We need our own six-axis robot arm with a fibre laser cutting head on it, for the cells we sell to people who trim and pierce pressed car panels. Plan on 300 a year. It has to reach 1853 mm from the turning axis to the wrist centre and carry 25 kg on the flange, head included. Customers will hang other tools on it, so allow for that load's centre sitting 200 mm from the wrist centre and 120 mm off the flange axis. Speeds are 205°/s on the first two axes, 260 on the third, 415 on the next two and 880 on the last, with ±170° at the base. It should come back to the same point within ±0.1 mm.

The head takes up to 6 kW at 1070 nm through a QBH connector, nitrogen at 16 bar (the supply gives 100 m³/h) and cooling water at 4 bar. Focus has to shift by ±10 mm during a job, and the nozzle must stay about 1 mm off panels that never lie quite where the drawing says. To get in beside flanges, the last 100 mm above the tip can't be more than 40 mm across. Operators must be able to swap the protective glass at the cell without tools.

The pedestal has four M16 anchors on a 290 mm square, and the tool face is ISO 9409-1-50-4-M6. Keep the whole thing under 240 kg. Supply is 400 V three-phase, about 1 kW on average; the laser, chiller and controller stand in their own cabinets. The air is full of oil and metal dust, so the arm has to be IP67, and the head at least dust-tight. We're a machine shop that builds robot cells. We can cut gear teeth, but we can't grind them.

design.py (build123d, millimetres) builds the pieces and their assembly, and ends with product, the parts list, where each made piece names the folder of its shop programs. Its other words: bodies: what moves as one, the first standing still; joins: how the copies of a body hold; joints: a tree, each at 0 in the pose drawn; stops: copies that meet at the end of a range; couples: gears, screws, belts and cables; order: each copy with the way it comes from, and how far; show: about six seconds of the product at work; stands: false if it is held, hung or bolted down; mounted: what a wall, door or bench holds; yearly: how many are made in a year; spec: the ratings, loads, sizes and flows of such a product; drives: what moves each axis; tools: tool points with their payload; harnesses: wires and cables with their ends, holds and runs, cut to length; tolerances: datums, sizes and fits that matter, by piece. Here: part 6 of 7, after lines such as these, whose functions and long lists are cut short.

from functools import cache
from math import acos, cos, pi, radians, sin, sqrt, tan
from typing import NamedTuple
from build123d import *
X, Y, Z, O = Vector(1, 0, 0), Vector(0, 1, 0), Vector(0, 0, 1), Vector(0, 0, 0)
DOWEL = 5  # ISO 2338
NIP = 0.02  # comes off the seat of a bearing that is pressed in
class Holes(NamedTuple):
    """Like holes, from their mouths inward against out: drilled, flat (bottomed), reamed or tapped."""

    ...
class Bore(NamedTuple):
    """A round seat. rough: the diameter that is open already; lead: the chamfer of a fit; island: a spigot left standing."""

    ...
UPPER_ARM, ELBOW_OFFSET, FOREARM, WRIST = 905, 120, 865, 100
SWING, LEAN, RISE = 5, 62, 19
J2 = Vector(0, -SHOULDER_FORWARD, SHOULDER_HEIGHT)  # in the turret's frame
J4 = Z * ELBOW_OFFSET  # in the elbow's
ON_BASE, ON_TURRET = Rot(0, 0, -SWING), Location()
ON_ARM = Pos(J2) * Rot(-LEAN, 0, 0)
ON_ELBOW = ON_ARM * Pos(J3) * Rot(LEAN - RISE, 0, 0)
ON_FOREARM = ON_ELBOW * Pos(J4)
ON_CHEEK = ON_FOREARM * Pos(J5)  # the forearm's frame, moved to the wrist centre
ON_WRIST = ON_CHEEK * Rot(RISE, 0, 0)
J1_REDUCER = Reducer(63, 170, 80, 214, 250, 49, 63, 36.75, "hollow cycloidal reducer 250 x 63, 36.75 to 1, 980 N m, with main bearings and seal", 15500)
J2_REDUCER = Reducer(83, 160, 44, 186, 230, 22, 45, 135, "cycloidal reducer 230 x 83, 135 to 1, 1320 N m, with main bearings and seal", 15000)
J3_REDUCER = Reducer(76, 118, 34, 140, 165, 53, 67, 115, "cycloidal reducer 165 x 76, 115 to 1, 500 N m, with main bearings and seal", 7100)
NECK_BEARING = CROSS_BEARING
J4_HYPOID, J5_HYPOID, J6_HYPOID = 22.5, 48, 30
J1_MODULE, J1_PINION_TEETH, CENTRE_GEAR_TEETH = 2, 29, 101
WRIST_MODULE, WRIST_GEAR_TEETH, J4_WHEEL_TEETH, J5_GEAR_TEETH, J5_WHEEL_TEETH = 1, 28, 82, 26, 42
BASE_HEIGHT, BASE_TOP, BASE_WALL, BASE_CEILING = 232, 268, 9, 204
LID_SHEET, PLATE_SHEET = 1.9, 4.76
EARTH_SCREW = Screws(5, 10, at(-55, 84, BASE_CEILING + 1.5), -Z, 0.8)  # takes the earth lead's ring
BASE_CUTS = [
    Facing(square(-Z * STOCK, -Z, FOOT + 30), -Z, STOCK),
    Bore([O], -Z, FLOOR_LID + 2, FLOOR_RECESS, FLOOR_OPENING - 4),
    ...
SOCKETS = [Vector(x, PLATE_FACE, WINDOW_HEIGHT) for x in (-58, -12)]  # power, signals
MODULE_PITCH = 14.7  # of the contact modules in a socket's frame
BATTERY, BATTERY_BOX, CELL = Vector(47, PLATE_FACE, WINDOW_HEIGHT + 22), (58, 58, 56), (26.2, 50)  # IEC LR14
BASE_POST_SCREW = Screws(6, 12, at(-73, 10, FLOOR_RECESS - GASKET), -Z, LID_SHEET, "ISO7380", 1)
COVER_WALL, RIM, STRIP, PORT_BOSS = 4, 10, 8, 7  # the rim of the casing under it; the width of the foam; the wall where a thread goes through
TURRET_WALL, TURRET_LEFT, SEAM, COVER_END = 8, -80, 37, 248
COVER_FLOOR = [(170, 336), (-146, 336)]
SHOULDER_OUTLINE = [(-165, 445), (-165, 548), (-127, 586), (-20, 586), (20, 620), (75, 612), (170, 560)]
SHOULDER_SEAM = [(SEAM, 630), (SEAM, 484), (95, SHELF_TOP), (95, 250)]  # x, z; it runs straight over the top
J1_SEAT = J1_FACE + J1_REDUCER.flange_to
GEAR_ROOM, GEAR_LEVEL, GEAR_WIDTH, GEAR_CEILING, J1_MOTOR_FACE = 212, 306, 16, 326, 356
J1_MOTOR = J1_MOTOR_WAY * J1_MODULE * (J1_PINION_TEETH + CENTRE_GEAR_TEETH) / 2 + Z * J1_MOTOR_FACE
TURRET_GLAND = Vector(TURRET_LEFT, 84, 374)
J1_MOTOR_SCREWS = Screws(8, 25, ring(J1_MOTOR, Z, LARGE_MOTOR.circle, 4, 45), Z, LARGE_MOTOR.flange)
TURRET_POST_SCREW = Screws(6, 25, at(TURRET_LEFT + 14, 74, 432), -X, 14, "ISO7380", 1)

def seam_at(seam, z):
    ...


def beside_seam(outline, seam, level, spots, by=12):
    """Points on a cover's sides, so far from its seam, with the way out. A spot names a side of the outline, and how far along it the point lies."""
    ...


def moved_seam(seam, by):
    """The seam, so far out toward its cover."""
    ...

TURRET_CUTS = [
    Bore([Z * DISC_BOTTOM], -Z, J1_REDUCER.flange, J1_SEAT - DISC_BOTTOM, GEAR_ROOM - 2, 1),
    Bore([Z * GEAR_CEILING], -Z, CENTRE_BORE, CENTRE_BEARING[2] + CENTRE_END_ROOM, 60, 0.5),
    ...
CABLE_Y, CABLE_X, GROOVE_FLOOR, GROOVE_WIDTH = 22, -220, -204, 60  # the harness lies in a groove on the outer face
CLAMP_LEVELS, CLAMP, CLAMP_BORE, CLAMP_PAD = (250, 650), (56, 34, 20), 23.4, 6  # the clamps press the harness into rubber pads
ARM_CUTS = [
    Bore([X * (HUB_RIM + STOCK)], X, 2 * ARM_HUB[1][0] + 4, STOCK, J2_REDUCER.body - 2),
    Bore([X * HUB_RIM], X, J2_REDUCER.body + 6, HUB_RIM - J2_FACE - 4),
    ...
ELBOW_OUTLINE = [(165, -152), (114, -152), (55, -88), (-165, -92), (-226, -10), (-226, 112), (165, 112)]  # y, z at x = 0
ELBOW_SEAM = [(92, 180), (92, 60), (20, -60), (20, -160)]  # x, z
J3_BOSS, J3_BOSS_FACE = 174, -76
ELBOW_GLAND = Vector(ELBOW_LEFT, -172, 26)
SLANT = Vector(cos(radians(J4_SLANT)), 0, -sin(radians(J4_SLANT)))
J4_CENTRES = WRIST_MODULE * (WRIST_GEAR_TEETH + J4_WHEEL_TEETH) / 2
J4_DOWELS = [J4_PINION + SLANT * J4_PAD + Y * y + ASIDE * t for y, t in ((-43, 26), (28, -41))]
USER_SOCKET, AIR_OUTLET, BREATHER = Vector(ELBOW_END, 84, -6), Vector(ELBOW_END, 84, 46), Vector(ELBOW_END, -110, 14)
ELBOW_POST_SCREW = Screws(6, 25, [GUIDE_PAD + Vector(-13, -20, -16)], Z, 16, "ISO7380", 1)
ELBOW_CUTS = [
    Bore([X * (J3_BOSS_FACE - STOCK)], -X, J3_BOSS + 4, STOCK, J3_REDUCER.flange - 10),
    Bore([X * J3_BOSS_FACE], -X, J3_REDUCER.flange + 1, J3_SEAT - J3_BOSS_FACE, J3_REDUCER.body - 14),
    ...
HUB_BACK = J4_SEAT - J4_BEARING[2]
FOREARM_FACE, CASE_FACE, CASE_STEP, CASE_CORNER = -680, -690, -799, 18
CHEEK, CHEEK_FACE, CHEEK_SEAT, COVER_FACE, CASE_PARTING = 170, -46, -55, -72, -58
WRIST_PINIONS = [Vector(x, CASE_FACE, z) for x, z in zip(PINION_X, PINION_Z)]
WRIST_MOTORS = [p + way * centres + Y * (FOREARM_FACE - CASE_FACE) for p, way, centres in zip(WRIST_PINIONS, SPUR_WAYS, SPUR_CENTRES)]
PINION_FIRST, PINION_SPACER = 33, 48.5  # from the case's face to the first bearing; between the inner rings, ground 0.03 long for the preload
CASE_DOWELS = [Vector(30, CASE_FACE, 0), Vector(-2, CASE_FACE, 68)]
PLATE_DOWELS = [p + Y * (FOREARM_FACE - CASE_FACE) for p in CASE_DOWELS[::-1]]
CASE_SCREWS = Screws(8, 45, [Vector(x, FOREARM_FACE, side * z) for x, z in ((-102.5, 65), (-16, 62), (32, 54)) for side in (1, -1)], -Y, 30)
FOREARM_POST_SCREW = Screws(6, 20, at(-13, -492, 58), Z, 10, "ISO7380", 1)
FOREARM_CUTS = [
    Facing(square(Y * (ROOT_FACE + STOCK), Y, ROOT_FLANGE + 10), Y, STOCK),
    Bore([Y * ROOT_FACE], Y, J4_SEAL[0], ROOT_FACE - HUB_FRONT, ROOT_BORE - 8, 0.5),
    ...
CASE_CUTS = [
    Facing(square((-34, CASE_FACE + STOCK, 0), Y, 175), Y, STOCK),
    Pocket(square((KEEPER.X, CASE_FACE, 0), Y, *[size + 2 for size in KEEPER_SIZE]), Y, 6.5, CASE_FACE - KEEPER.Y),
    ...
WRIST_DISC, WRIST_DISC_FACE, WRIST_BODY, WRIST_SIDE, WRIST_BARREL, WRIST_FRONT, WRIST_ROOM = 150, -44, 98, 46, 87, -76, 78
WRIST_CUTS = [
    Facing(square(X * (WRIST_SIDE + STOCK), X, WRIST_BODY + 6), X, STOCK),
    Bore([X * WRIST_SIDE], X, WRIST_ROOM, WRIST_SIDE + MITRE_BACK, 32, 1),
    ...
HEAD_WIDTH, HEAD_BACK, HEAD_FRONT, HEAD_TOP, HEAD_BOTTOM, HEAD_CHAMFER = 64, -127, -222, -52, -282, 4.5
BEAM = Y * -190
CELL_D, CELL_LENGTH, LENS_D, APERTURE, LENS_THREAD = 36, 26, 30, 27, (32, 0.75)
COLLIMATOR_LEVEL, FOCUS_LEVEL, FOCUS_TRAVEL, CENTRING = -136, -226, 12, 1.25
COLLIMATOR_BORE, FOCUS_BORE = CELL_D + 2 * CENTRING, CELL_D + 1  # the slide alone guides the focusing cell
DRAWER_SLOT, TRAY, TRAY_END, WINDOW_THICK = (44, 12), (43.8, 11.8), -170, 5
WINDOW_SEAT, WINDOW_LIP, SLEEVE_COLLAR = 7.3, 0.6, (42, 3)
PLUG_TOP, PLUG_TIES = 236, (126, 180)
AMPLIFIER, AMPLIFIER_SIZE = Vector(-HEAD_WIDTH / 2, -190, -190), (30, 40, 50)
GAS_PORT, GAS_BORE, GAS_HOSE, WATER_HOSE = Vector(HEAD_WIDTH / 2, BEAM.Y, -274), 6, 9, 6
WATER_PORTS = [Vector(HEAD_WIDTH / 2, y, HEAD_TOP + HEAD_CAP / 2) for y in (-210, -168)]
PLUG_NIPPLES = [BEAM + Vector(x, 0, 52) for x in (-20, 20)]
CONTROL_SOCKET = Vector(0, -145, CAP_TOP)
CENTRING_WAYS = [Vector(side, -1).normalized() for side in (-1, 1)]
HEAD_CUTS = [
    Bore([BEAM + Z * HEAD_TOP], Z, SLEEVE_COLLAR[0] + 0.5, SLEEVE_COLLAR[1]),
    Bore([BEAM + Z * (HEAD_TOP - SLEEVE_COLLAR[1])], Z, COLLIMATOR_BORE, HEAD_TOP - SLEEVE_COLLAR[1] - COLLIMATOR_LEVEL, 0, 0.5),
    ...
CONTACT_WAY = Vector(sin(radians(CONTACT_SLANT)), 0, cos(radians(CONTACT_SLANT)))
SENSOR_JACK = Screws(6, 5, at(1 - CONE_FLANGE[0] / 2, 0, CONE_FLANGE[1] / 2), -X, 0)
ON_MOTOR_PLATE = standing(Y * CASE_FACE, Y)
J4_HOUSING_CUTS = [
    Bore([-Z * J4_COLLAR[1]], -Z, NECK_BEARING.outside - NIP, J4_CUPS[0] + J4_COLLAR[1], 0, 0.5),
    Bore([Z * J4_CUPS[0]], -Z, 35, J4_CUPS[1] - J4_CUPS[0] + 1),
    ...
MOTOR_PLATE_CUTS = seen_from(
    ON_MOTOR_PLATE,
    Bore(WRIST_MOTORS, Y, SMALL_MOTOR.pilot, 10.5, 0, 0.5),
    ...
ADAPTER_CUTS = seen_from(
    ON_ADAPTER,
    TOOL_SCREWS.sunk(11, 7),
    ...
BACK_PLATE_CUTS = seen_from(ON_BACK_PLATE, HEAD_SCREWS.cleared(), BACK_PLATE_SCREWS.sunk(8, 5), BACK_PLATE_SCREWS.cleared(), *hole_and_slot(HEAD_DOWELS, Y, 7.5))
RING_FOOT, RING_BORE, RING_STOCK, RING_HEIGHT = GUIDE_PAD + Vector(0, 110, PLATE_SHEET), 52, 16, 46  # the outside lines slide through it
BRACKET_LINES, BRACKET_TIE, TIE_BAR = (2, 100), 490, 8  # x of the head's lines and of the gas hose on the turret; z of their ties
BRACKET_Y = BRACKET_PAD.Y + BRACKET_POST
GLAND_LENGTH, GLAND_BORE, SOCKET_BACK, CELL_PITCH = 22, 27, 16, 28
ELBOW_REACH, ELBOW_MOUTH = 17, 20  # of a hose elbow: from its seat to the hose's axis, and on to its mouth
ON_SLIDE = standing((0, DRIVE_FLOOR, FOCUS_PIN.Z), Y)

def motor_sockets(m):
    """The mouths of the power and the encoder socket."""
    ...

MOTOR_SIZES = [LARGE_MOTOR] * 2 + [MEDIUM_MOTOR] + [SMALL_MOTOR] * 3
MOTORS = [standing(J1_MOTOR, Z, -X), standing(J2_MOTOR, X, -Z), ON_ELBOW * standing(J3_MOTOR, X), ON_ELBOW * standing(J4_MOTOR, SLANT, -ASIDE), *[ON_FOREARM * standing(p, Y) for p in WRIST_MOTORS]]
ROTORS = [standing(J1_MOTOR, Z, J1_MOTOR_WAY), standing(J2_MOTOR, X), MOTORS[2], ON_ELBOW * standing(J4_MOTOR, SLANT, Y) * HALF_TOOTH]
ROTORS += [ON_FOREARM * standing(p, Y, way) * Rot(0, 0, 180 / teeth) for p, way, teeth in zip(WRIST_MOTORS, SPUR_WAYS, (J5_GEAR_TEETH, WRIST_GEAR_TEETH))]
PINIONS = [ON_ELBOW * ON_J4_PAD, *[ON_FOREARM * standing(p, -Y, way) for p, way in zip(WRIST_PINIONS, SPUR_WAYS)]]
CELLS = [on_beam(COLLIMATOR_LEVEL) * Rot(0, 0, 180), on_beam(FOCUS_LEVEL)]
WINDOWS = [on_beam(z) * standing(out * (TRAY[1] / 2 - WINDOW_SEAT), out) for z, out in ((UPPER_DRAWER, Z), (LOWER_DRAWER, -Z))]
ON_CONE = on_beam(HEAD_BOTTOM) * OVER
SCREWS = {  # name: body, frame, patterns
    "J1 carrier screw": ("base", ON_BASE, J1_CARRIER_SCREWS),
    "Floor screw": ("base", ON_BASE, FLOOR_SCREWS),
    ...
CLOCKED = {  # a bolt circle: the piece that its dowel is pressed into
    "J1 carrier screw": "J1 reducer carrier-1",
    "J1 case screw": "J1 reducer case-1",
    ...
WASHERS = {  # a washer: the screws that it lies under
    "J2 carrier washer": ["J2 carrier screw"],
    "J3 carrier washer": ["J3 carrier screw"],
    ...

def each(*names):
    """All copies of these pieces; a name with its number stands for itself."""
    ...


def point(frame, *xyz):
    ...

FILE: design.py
def way(frame, direction):
    return [round(v, 6) for v in (frame * Pos(Vector(direction).normalized())).position - frame.position]


# ---------------------------------------------------------------- Joints and drives


def hinge(name, on, moves, frame, centre, axis, span=None):
    return {"name": name, "type": "hinge", "on": on, "moves": moves, "at": point(frame, centre), "axis": way(frame, axis)} | ({"range": span} if span else {})


JOINTS = [  # the controller keeps each axis in its range; the hard stops of J1 to J3 stand 1 to 2 degrees beyond
    hinge("J1", "base", "turret", ON_TURRET, Z * BASE_HEIGHT, Z, [-170 - SWING, 170 - SWING]),
    hinge("J2", "turret", "upper arm", ON_TURRET, J2 + X * TURRET_LEFT, X, [LEAN - 100, LEAN + 140]),
    hinge("J3", "upper arm", "elbow", ON_ELBOW, X * J3_BOSS_FACE, -X, [LEAN - RISE - 78, LEAN - RISE + 225]),
    hinge("J4", "elbow", "forearm", ON_FOREARM, Y * HUB_BACK, -Y, [-200, 200]),
    # The wrist has the bare robot's ranges. This head meets the forearm before their ends, and the controller keeps it out of those poses
    hinge("J5", "forearm", "wrist", ON_CHEEK, X * CHEEK_SEAT, -X, [RISE - 145, RISE + 145]),
    hinge("J6", "wrist", "flange", ON_WRIST, Y * WRIST_FRONT, -Y, [-270, 270]),
    hinge("J1 input", "turret", "J1 input", ON_TURRET, Z * GEAR_LEVEL, Z),
    hinge("cross shaft", "wrist", "cross shaft", ON_WRIST, X * CHEEK_SEAT, -X),
    *[hinge(f"J{k} pinion", on, f"J{k} pinion", place, Z * PINION_FIRST, Z) for k, on, place in zip((4, 5, 6), ("elbow", "forearm", "forearm"), PINIONS)],
    *[hinge(f"J{k + 1} rotor", on, f"J{k + 1} rotor", ROTORS[k], O, Z) for k, on in enumerate(("turret", "turret", "elbow", "elbow", "forearm", "forearm"))],
    {"name": "focus", "type": "slide", "on": "flange", "moves": "focus lens", "at": point(CELLS[1], O), "axis": [0, 0, 1], "range": [-FOCUS_TRAVEL, FOCUS_TRAVEL]},
]
COUPLES = [
    {"follows": "J1 input", "drive": "J1", "ratio": J1_REDUCER.ratio, "between": ["J1 reducer input-1", "J1 reducer carrier-1"], "unit": True},
    {"follows": "J1 rotor", "drive": "J1 input", "ratio": -CENTRE_GEAR_TEETH / J1_PINION_TEETH, "between": ["J1 pinion-1", "Centre gear-1"]},
    {"follows": "J2 rotor", "drive": "J2", "ratio": J2_REDUCER.ratio, "between": ["J2 reducer input-1", "J2 reducer carrier-1"], "unit": True},
    {"follows": "J3 rotor", "drive": "J3", "ratio": J3_REDUCER.ratio, "between": ["J3 reducer input-1", "J3 reducer carrier-1"], "unit": True},
    {"follows": "J4 pinion", "drive": "J4", "ratio": J4_HYPOID, "between": ["J4 hypoid pinion-1", "J4 ring gear-1"], "unit": True},
    {"follows": "J4 rotor", "drive": "J4 pinion", "ratio": -J4_WHEEL_TEETH / WRIST_GEAR_TEETH, "between": ["Wrist gear-1", "J4 wheel-1"]},
    {"follows": "J5 pinion", "drive": "J5", "ratio": J5_HYPOID, "between": ["J5 hypoid pinion-1", "J5 ring gear-1"], "unit": True},
    {"follows": "J5 rotor", "drive": "J5 pinion", "ratio": J5_WHEEL_TEETH / J5_GEAR_TEETH, "between": ["J5 motor gear-1", "J5 wheel-1"]},
    {"follows": "cross shaft", "drive": "J6", "ratio": -1, "between": ["Cross shaft gear-1", "Flange gear-1"]},
    # The J6 pinion also turns when J5 does
    {"follows": "J6 pinion", "drive": "cross shaft", "ratio": J6_HYPOID, "between": ["J6 hypoid pinion-1", "J6 ring gear-1"], "unit": True},
    {"follows": "J6 rotor", "drive": "J6 pinion", "ratio": 1, "between": ["Wrist gear-2", "Wrist gear-3"]},
]
MOTOR_NAMES = ["Large motor {}-1", "Large motor {}-2", "Medium motor {}-1", "Small motor {}-1", "Small motor {}-2", "Small motor {}-3"]
# Motor times ratio times efficiency (0.85 cycloidal, 0.64 to 0.78 hypoid), or what the reducer bears if that is less
RATINGS = [(980, 2450, 205), (1320, 3300, 205), (500, 1250, 260), (80, 240, 415), (75, 200, 415), (36, 100, 880)]  # rated, peak, speed
DRIVES = [
    {"joint": f"J{k + 1}", "by": [name.format("stator"), name.format("rotor")], "rated": rated, "peak": peak, "speed": speed, "brake": True} | ({"with": "J5"} if k == 5 else {})
    for k, (name, (rated, peak, speed)) in enumerate(zip(MOTOR_NAMES, RATINGS))
] + [{"joint": "focus", "by": ["Focus slide-1", "Focus table-1"], "rated": 40, "peak": 60, "speed": 20}]
# Flange sealant closes the faces of the J4 housing, the forearm's root, the motor plate, the gear cover, the wrist cap, the retainer, the tool flange's socket,
# and the head's cap and back plate; it is not drawn
# Shims take the backlash out of the hypoid and mitre gears; the seats are drawn to their finished sizes
GLUED = [("Shoulder cover seal-1", "Turret-1"), ("Elbow cover seal-1", "Elbow casing-1"), ("Contact sleeve-1", "Sensor cone-1"), ("Sensor contact-1", "Contact sleeve-1"), *[(copy, "Upper arm-1") for copy in each("Clamp pad")]]
SNAPPED = list(zip(each("Window seal"), each("Upper drawer", "Lower drawer")))
SOLDERED = [("Sensor contact-1", "Sensor jack-1")]
PRESSED = [
    ("Cable tube-1", "Base-1"),
    ("Cable tube-2", "Forearm hub-1"),
    *zip(each("Tube liner"), sorted(each("Cable tube") * 2)),
    ("Tube seal-1", "Turret-1"),
    ("Tube seal-2", "Elbow casing-1"),
    ("J4 seal-1", "Elbow casing-1"),
    ("J5 seal-1", "Wrist gear case-1"),
    ("J5 seal track-1", "Wrist housing-1"),
    ("J6 seal-1", "Bearing retainer-1"),
    ("Centre bearing inner ring-1", "Centre gear-1"),
    ("J4 housing cap-1", "J4 pinion housing-1"),
    ("Socket cap-1", "User socket-1"),
    ("Tool dowel-1", "Tool flange-1"),
    *[(copy, "Sensor cone-1") for copy in each("Ceramic locating pin")],
    *[(copy, "Upper arm-1") for copy in each("Core plug")],
    *[(copy, "Elbow casing-1") for copy in each("J4 housing dowel")],
    *[(copy, "Wrist gear case-1") for copy in each("Gear case dowel")],
    *[(copy, "J4 pinion housing-1") for copy in each("Neck bearing outer ring", "Tail bearing outer ring")],
    *[(copy, "Wrist housing-1") for copy in each("Cross bearing outer ring")],
    *[(copy, "Bearing retainer-1") for copy in each("J6 bearing outer ring")],
    ("J6 ring gear-1", "Cross shaft gear-1"),
    ("Flange dowel-1", "Flange gear-1"),
    *zip(each("Link dowel"), CLOCKED.values()),
    *[(copy, "Head adapter-1") for copy in each("Head dowel")],
    *zip(each("Stop pin", "Short stop pin"), each("Base", "Turret", "Turret", "Elbow casing")),
    *zip(each("Stop buffer", "Short stop buffer"), each("Stop pin", "Short stop pin")),
]


# ---------------------------------------------------------------- Order of assembly


def first(*names):
    return {"put": each(*names)}


def put(frame, direction, travel, *names):
    return {"put": each(*names), "from": way(frame, direction), "travel": travel}


def lead(frame, moves, *names):
    """By several straight moves, listed from its place outward."""
    return {"put": each(*names), "path": [[v * move.length for v in way(frame, move)] for move in moves]}


def stack(frame, direction, travel, *names):
    """One after the other from the same side; what a list holds goes on together."""
    return [put(frame, direction, travel, *(name if isinstance(name, list) else [name])) for name in names]


def along_screws(name, piece, family=()):
    """Puts a copy of the piece along each of these screws; its copies are counted through the whole family of screws."""
    _, frame, *patterns = SCREWS[name]
    waiting = iter(each(piece)[len(each(*family[: family.index(name)])) if family else 0 :])
    return [put(frame, s.out, s.length + 5, *[next(waiting) for _ in s.points]) for s in patterns]


def drive_in(*names):
    steps = []
    for name in names:
        steps += [step for washer, family in WASHERS.items() if name in family for step in along_screws(name, washer, family)] + along_screws(name, name)
    return steps


def group(name, *steps):
    return {"group": name, "steps": list(steps)}


def rings(bearing, k=1):
    return [f"{bearing} bearing {side} ring-{k}" for side in ("outer", "inner")]


def reducer_parts(k):
    return [f"J{k} {part}" for part in ("reducer case", "reducer carrier", "cycloid discs", "main bearing")]


def reducer_group(k, dowel):
    return group(f"J{k} reducer", first(*reducer_parts(k)), put(ON_TURRET, X, 50, f"J{k} case O-ring", dowel))


def end_fixing(size, k):
    return f"{size} end washer-{k}", f"{size} end screw, thread lock-{k}"


def motor_group(k, *on_shaft):
    name = MOTOR_NAMES[k - 1]
    bearing, _, number = name.format("bearing").partition("-")
    parts = [name.format(part) for part in ("housing", "stator", "rotor", "brake", "encoder")] + [f"{bearing}-{2 * int(number) - n}" for n in (1, 0)]
    return group(f"J{k} motor", first(*parts), *stack(MOTORS[k - 1], -Z, 130, name.format("O-ring"), *on_shaft))


def pinion_group(k):
    n, place = k - 4, PINIONS[k - 4]
    bearings = stack(place, -Z, 110, rings("Pinion", 2 * n - 1), f"Pinion spacer-{n}", f"Bearing sleeve-{n}", rings("Pinion", 2 * n))
    return [group(f"J{k} pinion", first(f"J{k} hypoid pinion"), *bearings, put(place, X, 10, f"Pinion key-{n + 1}")), *stack(place, -Z, 170, f"@J{k} pinion", f"Pinion shim-{n}")]


def drawer_group(k, name):
    loaded = group(name, first(name), put(ON_WRIST, Y, 60, f"Drawer O-ring-{k}"), *stack(WINDOWS[k - 1], Z, 20, f"Protective window-{k}", f"Window seal-{k}"))
    return [loaded, put(ON_WRIST, -Y, 60, f"@{name}"), *drive_in(f"{name} screw")]


BASE_ORDER = [
    first("Base"),
    *stack(ON_BASE, Z, 60, "Cable tube-1", "Stop pin", "Stop buffer"),
    put(ON_BASE, Y, 50, "J1 drain plug"),
    group(
        "J1 reducer",
        first(*reducer_parts(1), "J1 reducer input"),
        put(ON_TURRET, -Z, 20, "Link dowel-1"),
        *stack(ON_TURRET, Z, 20, "J1 case O-ring", "Link dowel-2", "Centre gear"),
        *drive_in("Centre gear screw"),
        put(ON_TURRET, Z, 20, *rings("Centre")),  # pressed by its inner ring, while the reducer's input stands on an anvil in the carrier's bore
        put(ON_TURRET, -Z, 20, "J1 O-ring"),
    ),
    group("turret", first("Turret"), *stack(ON_TURRET, -Z, 80, "Tube seal-1", "@J1 reducer"), *drive_in("J1 case screw")),
    put(ON_TURRET, Z, 140, "@turret"),
    put(ON_BASE, -Z, 220, "Tube liner-1"),
    lead(ON_TURRET, [Z * 30, X * 220], "Tube liner-2"),
    *drive_in("J1 carrier screw", "Earth screw"),
    group("floor lid", first("Floor lid"), *stack(ON_BASE, Z, 20, "Floor gasket", "Floor spacer", "Tie post-1"), *drive_in("Base post screw")),
    put(ON_BASE, -Z, 90, "@floor lid"),
    *drive_in("Floor screw"),
    put(ON_TURRET, X, 200, "Tie post-2"),
    *drive_in("Turret post screw"),
    motor_group(1, "J1 pinion", *end_fixing("Large", 1)),
    lead(ON_TURRET, [Z * 60, X * 160], "@J1 motor"),
    *[lead(ON_TURRET, [Z * 30, Y * (p - J1_MOTOR).Y / 2, X * 200], copy) for copy, p in zip(each("J1 motor screw"), J1_MOTOR_SCREWS.points)],
    reducer_group(2, "Link dowel-3"),
    *stack(ON_TURRET, -X, 50, each("Short stop pin")[:2], each("Short stop buffer")[:2], "@J2 reducer"),
    *drive_in("J2 case screw"),
    motor_group(2, "J2 reducer input", "Input gear screw, thread lock-1"),
    put(ON_TURRET, X, 320, "@J2 motor"),
    *drive_in("J2 motor screw", "Turret grease screw"),
    *stack(ON_TURRET, -X, 30, "Conduit gland-1", "J2 O-ring", "Link dowel-4"),
    put(ON_TURRET, Z, 30, "Eye bolt"),
    put(ON_ARM, -X, 60, "Upper arm"),
    *drive_in("J2 carrier screw", "Drain screw"),
    *stack(ON_ARM, -X, 30, "Hub lid", "Core plug", "Clamp pad"),
    *drive_in("Hub lid screw", "Arm plug screw"),
]
ELBOW_ORDER = [
    reducer_group(3, "Link dowel-6"),
    motor_group(3, "J3 reducer input", "Input gear screw, thread lock-2"),
    motor_group(4, "Wrist gear-1", *end_fixing("Small", 1)),
    group(
        "J4 drive",
        first("J4 hypoid pinion"),
        put(PINIONS[0], X, 10, "Pinion key-1"),
        *stack(PINIONS[0], Z, 90, "J4 wheel", rings("Neck"), "J4 pinion spacer", "J4 pinion housing", rings("Tail"), "J4 lock nut", "J4 housing cap"),
    ),
    group("hub", first("Forearm hub"), put(ON_FOREARM, Y, 30, "Cable tube-2")),
    group("J4 bearing", first("J4 ring gear"), put(ON_FOREARM, -Y, 30, *rings("J4")), *drive_in("J4 ring screw")),
    group(
        "elbow",
        first("Elbow casing"),
        *stack(ON_ELBOW, -X, 40, "Short stop pin-3", "Short stop buffer-3", "@J3 reducer", "J3 O-ring", "Link dowel-5", "Conduit gland-2"),
        *drive_in("J3 case screw"),
        lead(ON_ELBOW, [-Z * 30, X * 40, -Z * 70, X * 120], "Tie post-3"),
        *drive_in("Elbow post screw"),
        *stack(ON_ELBOW, -Y, 140, "Tube seal-2", "@J4 bearing"),
        *drive_in("J4 bearing screw"),
        *stack(ON_ELBOW, -Y, 160, "J4 seal", "@hub"),
        *drive_in("J4 hub screw"),
        put(ON_ELBOW, -Y, 20, "Tube liner-3"),
        lead(ON_ELBOW, [Y * 80, X * 25, -Z * 55, X * 150], "Tube liner-4"),
        lead(ON_ELBOW, [SLANT * 20, X * 200], "J4 housing dowel"),
        lead(ON_ELBOW, [SLANT * 36, X * 240], "@J4 drive"),
        *drive_in("J4 housing screw"),
        lead(ON_ELBOW, [SLANT * 36, X * 240], "@J4 motor"),
        *drive_in("J4 motor screw"),
        put(ON_ELBOW, X, 240, "@J3 motor"),
        *drive_in("J3 motor screw", "Elbow grease screw", "Casing plug screw"),
    ),
    put(ON_ELBOW, X, 60, "@elbow"),
    *drive_in("J3 carrier screw"),
    *stack(ON_FOREARM, -Y, 30, "Link dowel-7", "Forearm"),
    *[
        step  # each screw carries its washer in
        for copy, washer in zip(each("Forearm root screw"), each("Forearm root washer"))
        for step in (group(f"{copy} with washer", first(copy), put(ON_FOREARM, Y, 35, washer)), put(ON_FOREARM, -Y, 450, f"@{copy} with washer"))
    ],
    lead(ON_FOREARM, [-Z * 20, -X * 40, -Y * 220], "Tie post-4"),
    *drive_in("Forearm post screw"),
]
WRIST_ORDER = [
    motor_group(5, "J5 motor gear", *end_fixing("Small", 2)),
    motor_group(6, "Wrist gear-2", *end_fixing("Small", 3)),
    group("cross shaft", first("Cross shaft gear"), *stack(ON_WRIST, -X, 80, rings("Cross"), "Cross shaft spacer")),
    group(
        "flange",
        first("Bearing retainer"),
        *stack(ON_WRIST, Y, 70, rings("J6"), "Flange gear"),
        *stack(ON_WRIST, -Y, 40, rings("J6", 2), "J6 shim", "J6 seal", "Flange dowel", "Tool flange"),
        *drive_in("Flange screw"),
    ),
    group("wrist housing", first("Wrist housing"), put(ON_WRIST, -X, 40, "J5 seal track")),
    group(
        "wrist",
        first("Wrist gear case"),
        *stack(ON_FOREARM, -X, 80, "J5 seal", rings("J5")),
        *drive_in("J5 bearing screw"),
        put(ON_WRIST, X, 40, "@wrist housing"),
        put(ON_WRIST, -X, 50, "J5 ring gear"),
        *drive_in("J5 hub screw"),
        put(ON_WRIST, X, 140, "@cross shaft"),
        put(ON_WRIST, -X, 50, *rings("Cross", 2)),
        *stack(ON_WRIST, -X, 50, "J6 ring gear", "Cross shaft washer"),
        *drive_in("Cross shaft screw"),
        put(ON_WRIST, -Y, 80, "@flange"),
        *drive_in("Retainer screw"),
        put(ON_WRIST, X, 20, "Wrist cap"),
        *drive_in("Wrist cap screw", "J6 drain screw"),
        *pinion_group(5),
        *pinion_group(6),
        put(ON_FOREARM, Y, 50, "Pinion retainer"),
        *drive_in("Pinion retainer screw"),
        *stack(ON_FOREARM, Y, 50, "J5 wheel", "Wrist gear-3", "Pinion lock nut"),
        *stack(ON_FOREARM, Y, 30, "Gear case dowel", "Motor plate"),
        *drive_in("Motor plate screw"),
        *stack(ON_FOREARM, Y, 50, "@J5 motor", "@J6 motor"),
        *drive_in("Wrist motor screw"),
    ),
    put(ON_FOREARM, -Y, 140, "@wrist"),
    *[lead(ON_FOREARM, [-Y * 72, Z * p.Z], copy) for copy, p in zip(each("Gear case screw"), CASE_SCREWS.points)],
    put(ON_FOREARM, -X, 50, "Wrist gear cover"),
    *drive_in("Gear cover screw", "Wrist grease screw"),
]
COVER_ORDER = [
    group(
        "connector plate",
        first("Connector plate"),
        *stack(ON_BASE, Y, 60, "Power socket", "Signal socket", "Battery box"),
        *drive_in("Socket screw", "Battery box screw"),
        put(ON_BASE, -Y, 60, "Board post"),
        *drive_in("Board post screw"),
        *stack(ON_BASE, -Y, 60, "Encoder board", "Plate gasket", "Plate spacer"),
        *drive_in("Board screw"),
    ),
    put(ON_BASE, Y, 70, "@connector plate"),
    *drive_in("Plate screw"),
    *stack(ON_BASE, Y, 60, "Battery cell", "Battery lid", "Earth washer"),
    *drive_in("Battery lid screw", "Earth terminal screw"),
    put(ON_ARM, -X, 30, "Cable clamp"),
    *drive_in("Clamp screw"),
    put(ON_ARM, -X, 40, "Cable cover"),
    *drive_in("Cable cover screw"),
    *stack(ON_TURRET, X, 220, "Shoulder cover seal", "Shoulder cover post"),
    put(ON_TURRET, Z, 10, "Shelf spacer"),
    group("shoulder cover", first("Shoulder cover"), *drive_in("Shoulder plug screw")),
    lead(ON_TURRET, [Vector(2, 0, 1.5), X * 220], "@shoulder cover"),
    *drive_in("Shoulder cover screw", "Shelf screw"),
    group("elbow cover", first("Elbow cover"), *stack(ON_ELBOW, X, 30, "User socket-1", "Socket cap", "Air outlet", "Breather vent"), *drive_in("Cover plug screw")),
    *stack(ON_ELBOW, X, 170, "Elbow cover seal", "Elbow cover post"),
    *stack(ON_ELBOW, X, 170, "@elbow cover", "Hatch gasket", "Hatch spacer", "Forearm cover"),
    *drive_in("Elbow cover screw", "Forearm cover screw"),
]
HEAD_ORDER = [
    put(ON_WRIST, -Y, 30, "Tool dowel"),
    *stack(ON_WRIST, -Y, 30, "Head adapter", "Head dowel"),
    *drive_in("Tool screw"),
    *[group(lens, first(f"Lens cell-{k}"), *stack(ON_WRIST, Z, 30, lens, f"Lens ring-{k}")) for k, lens in ((1, "Collimating lens"), (2, "Focusing lens"))],
    group(
        "cone",
        first("Sensor cone"),
        *stack(ON_CONE, CONTACT_WAY, 100, "Contact sleeve", "Sensor contact"),
        put(ON_CONE, -X, 20, "Sensor jack"),
        put(ON_CONE, Z, 10, "Ceramic locating pin"),
        *stack(ON_CONE, -Z, 20, "Cone O-ring-2", "Cone O-ring-1"),
    ),
    group("ceramic", first("Ceramic ring", "Ceramic contact"), put(ON_WRIST, Z, 10, "Ceramic O-ring")),
    group(
        "head",
        first("Head body"),
        put(ON_WRIST, Z, 100, "@Collimating lens"),
        *[put(ON_WRIST, direction, 30, copy) for direction, copy in zip([*CENTRING_WAYS, Y], each("Centring screw", "Centring plunger"))],
        put(ON_WRIST, -Z, 100, "@Focusing lens"),
        *stack(ON_WRIST, Y, 60, ["Focus slide", "Focus table"], "Head board spacer", "Head board"),
        *drive_in("Slide screw", "Focus screw", "Head board screw"),
        *stack(ON_WRIST, Z, 40, "Seal sleeve", "Head cap"),
        *drive_in("Head cap screw"),
        *stack(ON_WRIST, Z, 30, "Round socket-1", ["Fibre socket", "Fibre plug"]),
        put(ON_WRIST, Y, 30, "Head back plate"),
        *drive_in("Back plate screw"),
        put(ON_WRIST, -Z, 30, "@cone"),
        *drive_in("Cone screw"),
        *drawer_group(1, "Upper drawer"),
        *drawer_group(2, "Lower drawer"),
        *stack(ON_WRIST, -Z, 30, "@ceramic", "Lock ring", "Nozzle"),
        put(ON_WRIST, -X, 30, "Height amplifier"),
        *drive_in("Amplifier screw"),
        put(ON_WRIST, X, 20, "Gas elbow", "Hose elbow"),
        put(ON_WRIST, -Y, 20, "Water plug"),
    ),
    put(ON_WRIST, -Y, 40, "@head"),
    *drive_in("Head screw"),
    group("guide", first("Line guide"), put(ON_ELBOW, Z, 20, "Guide ring"), *drive_in("Guide ring screw")),
    put(ON_ELBOW, Z, 20, "@guide"),
    *drive_in("Guide screw"),
    *stack(ON_TURRET, Y, 30, "Bracket post", "Line bracket"),
    *drive_in("Bracket screw"),
]


# ---------------------------------------------------------------- Wiring where it runs inside


def encoder_nets(axis):
    return [f"SD{axis}+", f"SD{axis}-", "+5V", "VBAT", "GND", "SHIELD"]


TRUNK_NETS = ["SHIELD"] + [net for axis in range(1, 7) for net in encoder_nets(axis)[:2]] + ["GND", "+5V"]
HEAD_NETS = ["A+", "A-", "B+", "B-", "HOME", "+24V", "GND", "TEMP"]
TRUNK_PLUG, BATTERY_PLUG, ENCODER_PLUGS = (-23, 0), (24.5, -3), [(x, y) for x in (-24, -9, 6) for y in (11, -11)]  # pin 1 on the encoder board
HEAD_PLUGS = [(-6, -8), (-6, 1)]
PHASES = [("U", "red", 1), ("V", "white", 1), ("W", "black", 1), ("PE", "green-yellow", 0), ("BK+", "blue", 0), ("BK-", "grey", 0)]
COLOURS = ["white", "brown", "green", "yellow", "grey", "pink", "blue", "red"]
MOTOR_LEADS = [(2.5, 10, "Mega-Fit")] * 2 + [(1, 5.8, "Mini-Fit")] + [(0.5, 2.9, "Micro-Fit")] * 3  # mm2, amps, plug
DRESS = "grey sleeve"  # it lies tight on the bundle


def end(on, by, frame, spot, out, row=None, **words):
    return {"on": on, "by": by, "at": point(frame, spot), "out": way(frame, out), **({"row": way(frame, row)} if row else {}), **words}


def hold(frame, spot, along, **words):
    return {"at": point(frame, spot), "along": way(frame, along), **words}


def via(frame, *spots):
    return [point(frame, spot) for spot in spots]


def behind(k, by, x, z, **words):
    """On the inner side of the power or the signal socket."""
    return end(("Power socket-1", "Signal socket-1")[k], by, ON_BASE, SOCKETS[k] + Vector(x, -SOCKET_BACK, z), -Y, X, **words)


def module(k, place, count, pitch, amps):
    """Two rows of crimp contacts, pushed into one module of a socket; they are drawn as ferrules."""
    spots = [Vector((n // 2 - (count - 1) // 2 / 2) * pitch, -SOCKET_BACK, place * MODULE_PITCH + (3 if n % 2 else -3)) for n in range(count)]
    return behind(k, "ferrule", 0, place * MODULE_PITCH, pins={str(n + 1): point(ON_BASE, SOCKETS[k] + p) for n, p in enumerate(spots)}, amps=amps)


def hose_end(elbow, port):
    return end(elbow, "fitting", ON_WRIST, port + Vector(ELBOW_REACH, 0, ELBOW_MOUTH), Z)


def cores(nets, amps):
    return [[net, str(pin + 1), str(pin + 1), COLOURS[pin], amps] for pin, net in enumerate(nets)]


def leads(nets, start, finish, amps):
    return [[net, f"{start}.{pin + 1}", f"{finish}.{pin + 1}", f"AWG26 {COLOURS[pin % 8]}", amps] for pin, net in enumerate(nets)]


def motor_ends(k):
    power, encoder = motor_sockets(MOTOR_SIZES[k - 1])
    name, keyed = MOTOR_NAMES[k - 1], "coded, and marked with its axis"
    return {
        f"power {k}": module(0, k - 3.5, len(PHASES), 9, 40),
        f"motor {k}": end(name.format("housing"), f"{MOTOR_LEADS[k - 1][2]} 2x3", MOTORS[k - 1], power, X, Y, keyed=keyed),
        f"encoder {k}": end(name.format("encoder"), "Nano-Fit 2x3", MOTORS[k - 1], encoder, X, Y, keyed=keyed) | ({"exit": [0, 1, 0], "row": [0, 0, 1]} if k == 1 else {}),
        f"board {k}": {"board": "Encoder board-1", "ref": f"J{k + 1}", "keyed": "marked with its axis"},
    }


def motor_cables(k):
    section, amps, _ = MOTOR_LEADS[k - 1]
    power = [[net if net == "PE" else f"{net}{k}", str(pin + 1), str(pin + 1), colour, amps if phase else 0.5 * (net != "PE")] for pin, (net, colour, phase) in enumerate(PHASES)]
    return [
        {"kind": f"6x{section} torsion robot cable, 600 V", "from": f"power {k}", "to": f"motor {k}", "cores": power},
        {"kind": "6x0.14 screened torsion robot cable", "from": f"board {k}", "to": f"encoder {k}", "cores": cores(encoder_nets(k), 0.1)},  # the sixth is the screen's drain wire
    ]

# The controller has a cabinet of its own, with the mains breaker, the six servo amplifiers, the brake outputs and the stop circuit that cuts them both.
#   400 V three-phase, power socket: J1 and J2 10 A (30 A peak; 335 V induced at full speed), J3 5.8 A (17 A; 270 V), J4 to J6 2.9 A (9 A); one cable each, with its earth
#   90 V brakes, 0.5 A each: two more cores of each motor's cable
#   5 V, 0.6 A, signal socket: through the encoder board to the six absolute encoders, with their serial pairs in screened cables;
#   the board joins the screens, and takes them to the earthed frame of the signal socket
#   6 V from four C cells: keeps the encoders' counts, through a fuse and a diode on the same board, and the same cables
#   Earth: the base has a lead from the power socket and an outer terminal; turret, elbow and forearm are bonded through their motors' flanges, and the two
#   large covers through their posts on bare spot faces; the upper arm carries only sheathed cables in a sleeve
#   24 V, 0.5 A and air for other tools: signal socket to the elbow cover
# The laser's cabinet feeds the head by the outside lines: fibre, cutting gas, cooling water, the height sensor (12 V, 0.1 A),
# and the control cable (24 V, 0.1 A; the focus stepper's driver, 0.6 A a phase; home switch; temperature).
ARM_HARNESS = {
    "name": "Arm",
    "after": "Gear case screw-6",
    "ends": {
        "user in": module(1, 0, 8, 6, 10),
        "air in": behind(1, "fitting", 0, MODULE_PITCH),
        "user out": end("User socket-1", "M12 8", ON_ELBOW, USER_SOCKET, -X),
        "air out": end("Air outlet-1", "fitting", ON_ELBOW, AIR_OUTLET - X * 14, -X),
        **{name: entry for k in range(1, 7) for name, entry in motor_ends(k).items()},
    },
    "holds": {
        "base": hold(ON_BASE, BASE_POST_SCREW.points[0] + Vector(-22, 0, 58), Y, tie="Tie post-1"),
        "turret": hold(ON_TURRET, TURRET_POST_SCREW.points[0] + Vector(36, -22, 3), (0, 0.15, 1), tie="Tie post-2"),
        "lower gland": hold(ON_TURRET, TURRET_GLAND - X * 16, X, by="Conduit gland-1"),
        **{f"clamp {k + 1}": hold(ON_ARM, (CABLE_X, CABLE_Y, z), Z, by=f"Cable clamp-{k + 1}", after="Clamp screw-4") for k, z in enumerate(CLAMP_LEVELS)},
        "upper gland": hold(ON_ELBOW, ELBOW_GLAND - X * 16, X, by="Conduit gland-2"),
        "front fork": hold(ON_ELBOW, (-6, -160, -22), (0.1, 0.5, -0.8)),
        "rear fork": hold(ON_ELBOW, (30, 60, -62), Y),
        "elbow": hold(ON_ELBOW, (1, ELBOW_POST_SCREW.points[0].Y, ELBOW_OFFSET), Y, tie="Tie post-3"),
        "forearm": hold(ON_FOREARM, (1, FOREARM_POST_SCREW.points[0].Y, 0), Y, tie="Tie post-4"),
    },
    "runs": [
        ["user in", 230, *via(ON_BASE, (-45, 90, 100)), "base"],
        ["air in", 230, "base"],
        *[[f"power {k}", 201 + 3 * k, "base"] for k in range(1, 7)],
        *[[f"board {k}", 275, "base"] for k in range(1, 7)],
        ["base", 940, *via(ON_BASE, (-95, -65, 62), (-10, -125, 60), (92, -90, 62), (122, 5, 72), (75, 65, 100), (10, 32, 140), (0, 0, 200), (0, 0, 360)), "turret"],  # a coil round J1
        ["turret", 80, *via(ON_TURRET, (-16, 58, 462)), "motor 1"],
        ["turret", 238, *via(ON_TURRET, (-18, 80, 474), (10, 112, 474), (48, 124, 494), (52, 106, 526)), "encoder 1"],
        ["turret", 385, *via(ON_TURRET, (-6, 30, 482), (30, 6, 435), (38, -25, 378), (105, -70, 366)), "motor 2"],
        ["turret", 460, *via(ON_TURRET, (-4, 28, 490), (38, 8, 440), (42, -20, 390), (100, -45, 368), (180, -70, 385)), "encoder 2"],
        {"via": ["turret", 305, *via(ON_TURRET, (-22, 95, 476), (0, 134, 440), (0, 112, 388)), "lower gland"], "cover": "ties"},
        {"via": ["lower gland", 815, *via(ON_TURRET, (-170, 70, 366), (-225, -40, 350)), *via(ON_ARM, (-273, 20, -175), (-270, 0, -98), (-245, 0, 21), (-228, 15, 149)), "clamp 1"], "cover": DRESS},
        {"via": ["clamp 1", CLAMP_LEVELS[1] - CLAMP_LEVELS[0] + 1, "clamp 2"], "cover": DRESS},
        {"via": ["clamp 2", 590, *via(ON_ARM, (-232, 15, 814), (-240, 5, 890)), *via(ON_ELBOW, (-280, -50, 36), (-210, -135, 56), (-135, -170, 42)), "upper gland"], "cover": DRESS},
        {"via": ["upper gland", 85, "front fork", 250, *via(ON_ELBOW, (15, -90, -64), (26, 0, -63)), "rear fork", 295, *via(ON_ELBOW, (15, 130, 0), (4, 105, 100)), "elbow"], "cover": "ties"},
        ["rear fork", 145, *via(ON_ELBOW, (62, 108, -32)), "motor 3"],
        ["rear fork", 186, *via(ON_ELBOW, (88, 108, -40)), "encoder 3"],
        ["rear fork", 205, *via(ON_ELBOW, (48, 132, -42), (72, 104, -4)), "user out"],
        ["rear fork", 280, *via(ON_ELBOW, (45, 135, -20), (85, 105, 40)), "air out"],
        ["front fork", 115, *via(ON_ELBOW, (15, -115, -48)), "motor 4"],
        ["front fork", 140, *via(ON_ELBOW, (35, -115, -72)), "encoder 4"],
        ["elbow", 665, *via(ON_FOREARM, (0, -100, 0), (0, -260, 0), (0, -380, -14)), "forearm"],
        *[["forearm", 165, *via(ON_FOREARM, (22, -585, z)), f"motor {k}"] for k, z in ((5, 20), (6, -20))],
        *[["forearm", 110, *via(ON_FOREARM, (6, -550, z)), f"encoder {k}"] for k, z in ((5, 22), (6, -22))],
    ],
    "cables": [
        *[cable for k in range(1, 7) for cable in motor_cables(k)],
        {"kind": "8x0.14 robot cable", "from": "user in", "to": "user out", "cores": cores(["24V", "0V", "RI1", "RI2", "RI3", "RO1", "RO2", "RO3"], 0.5)},
        {"kind": "PU hose 6x4", "d": 6, "from": "air in", "to": "air out"},
    ],
}
PLATE_HARNESSES = [
    {
        "name": "Encoder trunk",
        "after": "Board screw-4",
        "ends": {"socket": module(1, -1, len(TRUNK_NETS), 3.5, 10), "board": {"board": "Encoder board-1", "ref": "J1"}},
        "runs": [{"via": ["socket", 100, *via(ON_BASE, (12, 120, 80)), "board"], "cover": "twisted"}],
        "wires": leads(TRUNK_NETS, "socket", "board", 0.6),
    },
    {
        "name": "Battery",
        "after": "Board screw-4",
        "ends": {"box": end("Battery box-1", "lead", ON_BASE, BATTERY + Vector(22, 8 - BATTERY_BOX[2], -22), -Y, X), "board": {"board": "Encoder board-1", "ref": "J8"}},
        "runs": [["box", 60, *via(ON_BASE, (72, 122, 88)), "board"]],
        "wires": [["BAT", "box.1", "board.1", "AWG24 red", 0.01], ["GND", "box.2", "board.2", "AWG24 black", 0.01]],
    },
    {
        "name": "Earth",
        "after": "Earth screw-1",
        "ends": {"socket": behind(0, "ferrule", -8, 50), "base": end("Earth screw-1", "ring M5", ON_BASE, EARTH_SCREW.points[0], -Y, -Z)},
        "runs": [["socket", 190, *via(ON_BASE, (-70, 70, 152), (-64, 34, 176)), "base"]],
        "wires": [["PE", "socket.1", "base.1", "2.5 mm2 green-yellow"]],
    },
]
AMPLIFIER_AXIS = AMPLIFIER - X * 13
HEAD_HARNESSES = [
    {
        "name": "Head socket",
        "after": "Round socket-1",
        "ends": {"socket": end("Round socket-1", "lead", ON_WRIST, CONTROL_SOCKET - Z * 8, -Z, X, pitch=1.4), "board": {"board": "Head board-1", "ref": "J1"}},
        "runs": [["socket", 55, *via(ON_WRIST, (0, -138, -76)), "board"]],
        "wires": leads(HEAD_NETS, "socket", "board", 0.6),
    },
    {
        "name": "Focus drive",
        "after": "Round socket-1",
        "ends": {"board": {"board": "Head board-1", "ref": "J2"}, "slide": end("Focus slide-1", "lead", ON_WRIST * ON_SLIDE, (0, -74, 20), -Y, X, pitch=1.4)},
        "runs": [["board", 60, *via(ON_WRIST, (0, -137, -112)), "slide"]],
        "wires": leads(HEAD_NETS[:-1], "board", "slide", 0.6),
    },
    {
        "name": "Sensor lead",
        "ends": {
            "amplifier": end("Height amplifier-1", "SMA", ON_WRIST, AMPLIFIER_AXIS - Z * (AMPLIFIER_SIZE[2] / 2 + 8), -Z),
            "cone": end("Sensor jack-1", "SMA", ON_CONE, SENSOR_JACK.points[0] - X * 8, -X),
        },
        "runs": [["amplifier", 70, *via(ON_WRIST, (-64, BEAM.Y, -272)), "cone"]],
        "cables": [{"kind": "coax RG178", "d": 1.8, "from": "amplifier", "to": "cone"}],
    },
    {
        "name": "Water link",  # the water cools the cap, and then the fibre plug
        "ends": {"cap": hose_end("Hose elbow-2", WATER_PORTS[1]), "plug": end("Fibre plug-1", "fitting", ON_WRIST, PLUG_NIPPLES[1], Z)},
        "runs": [["cap", 215, *via(ON_WRIST, (56, -152, 60), (40, -168, 104)), "plug"]],
        "cables": [{"kind": "PU hose 6x4, white", "d": WATER_HOSE, "from": "cap", "to": "plug"}],
    },
]
LINE_SIZES = (16, 14)  # of the head's lines together, and of the gas hose in its conduit
TIE_PITCH = PLUG_TIES[1] - PLUG_TIES[0]


def on_bracket(k, level):
    return Vector(BRACKET_LINES[k], BRACKET_Y + PLATE_SHEET + LINE_SIZES[k] / 2 + 0.5, level)


def bracket_tie(k):
    return hold(ON_TURRET, on_bracket(k, BRACKET_TIE), Z, tie="Line bracket-1")


def plug_tie(x, y, z):
    return hold(ON_WRIST, BEAM + Vector(x, y, z), Z, tie="Fibre plug-1")


def to_laser(k):
    """From here the lines go on to the laser's cabinet."""
    return {"by": "open", "body": "turret", "at": point(ON_TURRET, on_bracket(k, BRACKET_TIE - 90)), "out": [0, 0, 1]}


def over_the_arm(k, start, length, side, arch):
    """Back through the ring on the elbow, and down to the turret in a loop that feeds both the wrist and the arm."""
    through = via(ON_ELBOW, *[RING_FOOT + Vector(side / 2, y, RING_HEIGHT) for y in (-60, 0, 50)])
    loop = [[BRACKET_LINES[k], y, z] for y, z in ((1110, 900), (1110, 600), (950, 330), (690, 300), (490, 520), (330, 650))]
    return [start, length, *via(ON_WRIST, (side, -120, arch), (side, 100, arch - 75), (side, 500, 20)), *through, *loop, "bracket", 90, "laser"]


OUTSIDE_LINES = [
    {
        "name": "Head lines",
        "ends": {
            "fibre": end("Fibre plug-1", "mould", ON_WRIST, BEAM + Z * PLUG_TOP, Z),
            "control": end("Round socket-1", "M12 8", ON_WRIST, CONTROL_SOCKET + Z * 8, Z),
            "sensor": end("Height amplifier-1", "M8 4", ON_WRIST, AMPLIFIER_AXIS + Z * (AMPLIFIER_SIZE[2] / 2 + 10), Z),
            "water in": hose_end("Hose elbow-1", WATER_PORTS[0]),
            "water out": end("Fibre plug-1", "fitting", ON_WRIST, PLUG_NIPPLES[0], Z),
            "laser": to_laser(0),
        },
        "holds": {
            **{f"{side} {n + 1}": plug_tie(x, 0, z) for side, x in (("left", -19.5), ("right", 19.5)) for n, z in enumerate(PLUG_TIES)},
            "top": hold(ON_WRIST, BEAM + Z * (PLUG_TOP + 34), Z),
            "bracket": bracket_tie(0),
        },
        "runs": [
            ["fibre", 34, "top"],
            ["control", 130, "left 1"],
            ["sensor", 265, "left 1", TIE_PITCH, "left 2", 95, "top"],
            ["water in", 160, "right 1", TIE_PITCH, "right 2", 95, "top"],
            ["water out", 76, "left 1"],
            over_the_arm(0, "top", 3280, -12, 325),
        ],
        "cables": [
            {"kind": "fibre, yellow", "d": 6, "from": "laser", "to": "fibre"},
            {"kind": "8x0.25 screened robot cable", "from": "laser", "to": "control", "amps": 0.6},
            {"kind": "4x0.25 screened robot cable, green", "from": "laser", "to": "sensor", "amps": 0.1},
            *[{"kind": "PU hose 6x4, white", "d": WATER_HOSE, "from": "laser", "to": name} for name in ("water in", "water out")],
        ],
    },
    {
        "name": "Gas hose",
        "ends": {"head": hose_end("Gas elbow-1", GAS_PORT), "laser": to_laser(1)},
        "holds": {"plug": plug_tie(8.8, 15.9, PLUG_TIES[0] + 12), "bracket": bracket_tie(1)},
        "runs": [["head", 412, *via(ON_WRIST, (46, BEAM.Y, -44)), "plug"], {"via": over_the_arm(1, "plug", 3300, 18, 235), "cover": "conduit 10"}],
        "cables": [{"kind": "PTFE hose 9x6.4 in stainless braid, 175 bar, to 230 C, white", "d": GAS_HOSE, "from": "laser", "to": "head"}],
    },
]
HARNESSES = [ARM_HARNESS, *PLATE_HARNESSES, *HEAD_HARNESSES, *OUTSIDE_LINES]


def cutting_pose(swing, lean, rise, roll=0, bend=0, twist=0):
    """Joint values that keep the head plumb, unless the wrist tilts it."""
    return {"J1": swing, "J2": LEAN - lean, "J3": rise - lean + LEAN - RISE, "J4": roll, "J5": RISE - rise + bend, "J6": twist - roll}


def close_sizes(features, zone=0, *centres):
    """The seats and spigots of bearings, seals, reducers and stop pins, and the dowels' holes. Those on the centres lie in a zone of that diameter."""
    rows = []
    for f in features:
        if isinstance(f, Bore) and f.lead or isinstance(f, Holes) and f.kind == "reamed":
            d, size = (f.island, "js7") if getattr(f, "island", 0) else (f.d, "H7" if f.d <= 100 else "H8")
            for p in f.points:
                placed = any((p - centre).cross(f.out).length < 0.01 for centre in centres)
                rows.append({"at": p - f.out * min(f.depth / 2, 8), "d": d, "size": size} | ({"position": zone} if placed else {}))
    return rows


def turned_fits(profile, *fits):
    """Fits are (diameter, class)."""
    levels = [[z for r, z in profile if abs(2 * r - d) < 0.005] for d, _ in fits]
    return [{"at": [0, 0, (a + b) / 2], "d": d, "size": size} for (d, size), ends in zip(fits, levels) for a, b in zip(ends[::2], ends[1::2])]


def close_faces(band, *points):
    return [{"at": Vector(p), "place": band} for p in points]


def four_faces(centre, width, height):
    """Of a window's tray, or of its slot."""
    return close_faces(SLIDING, *[Vector(centre) + half * side for half in (X * width / 2, Z * height / 2) for side in (-1, 1)])


def tray_sizes(out):
    seat = out * (TRAY[1] / 2 - WINDOW_SEAT)
    return [*four_faces(Y * (SLOT_MOUTH - BEAM.Y), *TRAY), *close_faces(SLIDING, seat + X * (APERTURE / 2 + 1)), {"at": seat + out * 2, "d": LENS_D + 0.1, "size": "js9"}]


def rim_sizes(corners, level, seam, spots, seats, gap=0):
    """The stretches of a rim, each at a spot on a side of the outline, and the seats of the posts: together they set the foam's squeeze."""
    middles = [p - out * COVER_WALL / 2 for p, out in beside_seam(corners, seam, level, spots, gap)]
    rim = [(seam_at(moved_seam(seam, gap), p.Z), p.Y, p.Z) for p in middles]
    return close_faces(0.05, *rim, *[p + Y * 6 for p in seats.points])


SLIDING, SLOT_MOUTH = 0.025, HEAD_FRONT + 7  # plus or minus, on the faces between which a window's tray slides; where they are measured
SHOULDER_RIM, ELBOW_RIM = (COVER_FLOOR + SHOULDER_OUTLINE, SEAM, SHOULDER_SEAM, [(4, 0.5), (1, 0.5)]), (ELBOW_OUTLINE, 0, ELBOW_SEAM, [(5, 0.5), (6, 0.4), (2, 0.5)])
SEATED = {
    "Base": BASE_CUTS,
    "Turret": TURRET_CUTS,
    "Upper arm": ARM_CUTS,
    "Elbow casing": ELBOW_CUTS,
    "J4 pinion housing": J4_HOUSING_CUTS,
    "Forearm": FOREARM_CUTS,
    "Motor plate": MOTOR_PLATE_CUTS,
    "Wrist gear case": CASE_CUTS,
    "Wrist housing": WRIST_CUTS,
    "Head adapter": ADAPTER_CUTS,
    "Head back plate": BACK_PLATE_CUTS,
    "Head body": HEAD_CUTS,
}
# At their worst, these zones and the pilots' play close a spur pair's centres by 0.1 (J1: 0.19); its backlash takes 0.11 (J1: 0.22)
GEAR_CENTRES = {
    "Turret": (0.08, O, J1_MOTOR),
    "Elbow casing": (0.07, J4, *J4_DOWELS),
    "J4 pinion housing": (0.03, O, X * J4_CENTRES),
    "Motor plate": (0.03, *[Plane(ON_MOTOR_PLATE).to_local_coords(p) for p in WRIST_MOTORS + PLATE_DOWELS]),
    "Wrist gear case": (0.03, *WRIST_PINIONS, *CASE_DOWELS),
}
DATUMS = {  # the face on which the piece seats, then what centres and clocks it
    "Turret": [Vector(-J1_REDUCER.flange / 2 + 2, 0, J1_SEAT), Vector(-J1_REDUCER.flange / 2, 0, J1_SEAT - 1)],
    "J4 pinion housing": [Vector(-40, 0, 0), Vector((NIP - NECK_BEARING.outside) / 2, 0, 5)],
    "Motor plate": [Plane(ON_MOTOR_PLATE).to_local_coords(p) for p in (Y * CASE_FACE, PLATE_DOWELS[0] + Vector(DOWEL / 2, -5))],
    "Wrist gear case": [Y * CASE_FACE, *[p + Vector(DOWEL / 2, -4) for p in CASE_DOWELS[::-1]]],
    "Head body": [Vector(0, HEAD_BACK - 20, HEAD_BOTTOM), BEAM + Vector(-FOCUS_BORE / 2, 0, HEAD_BOTTOM + 8)],
}
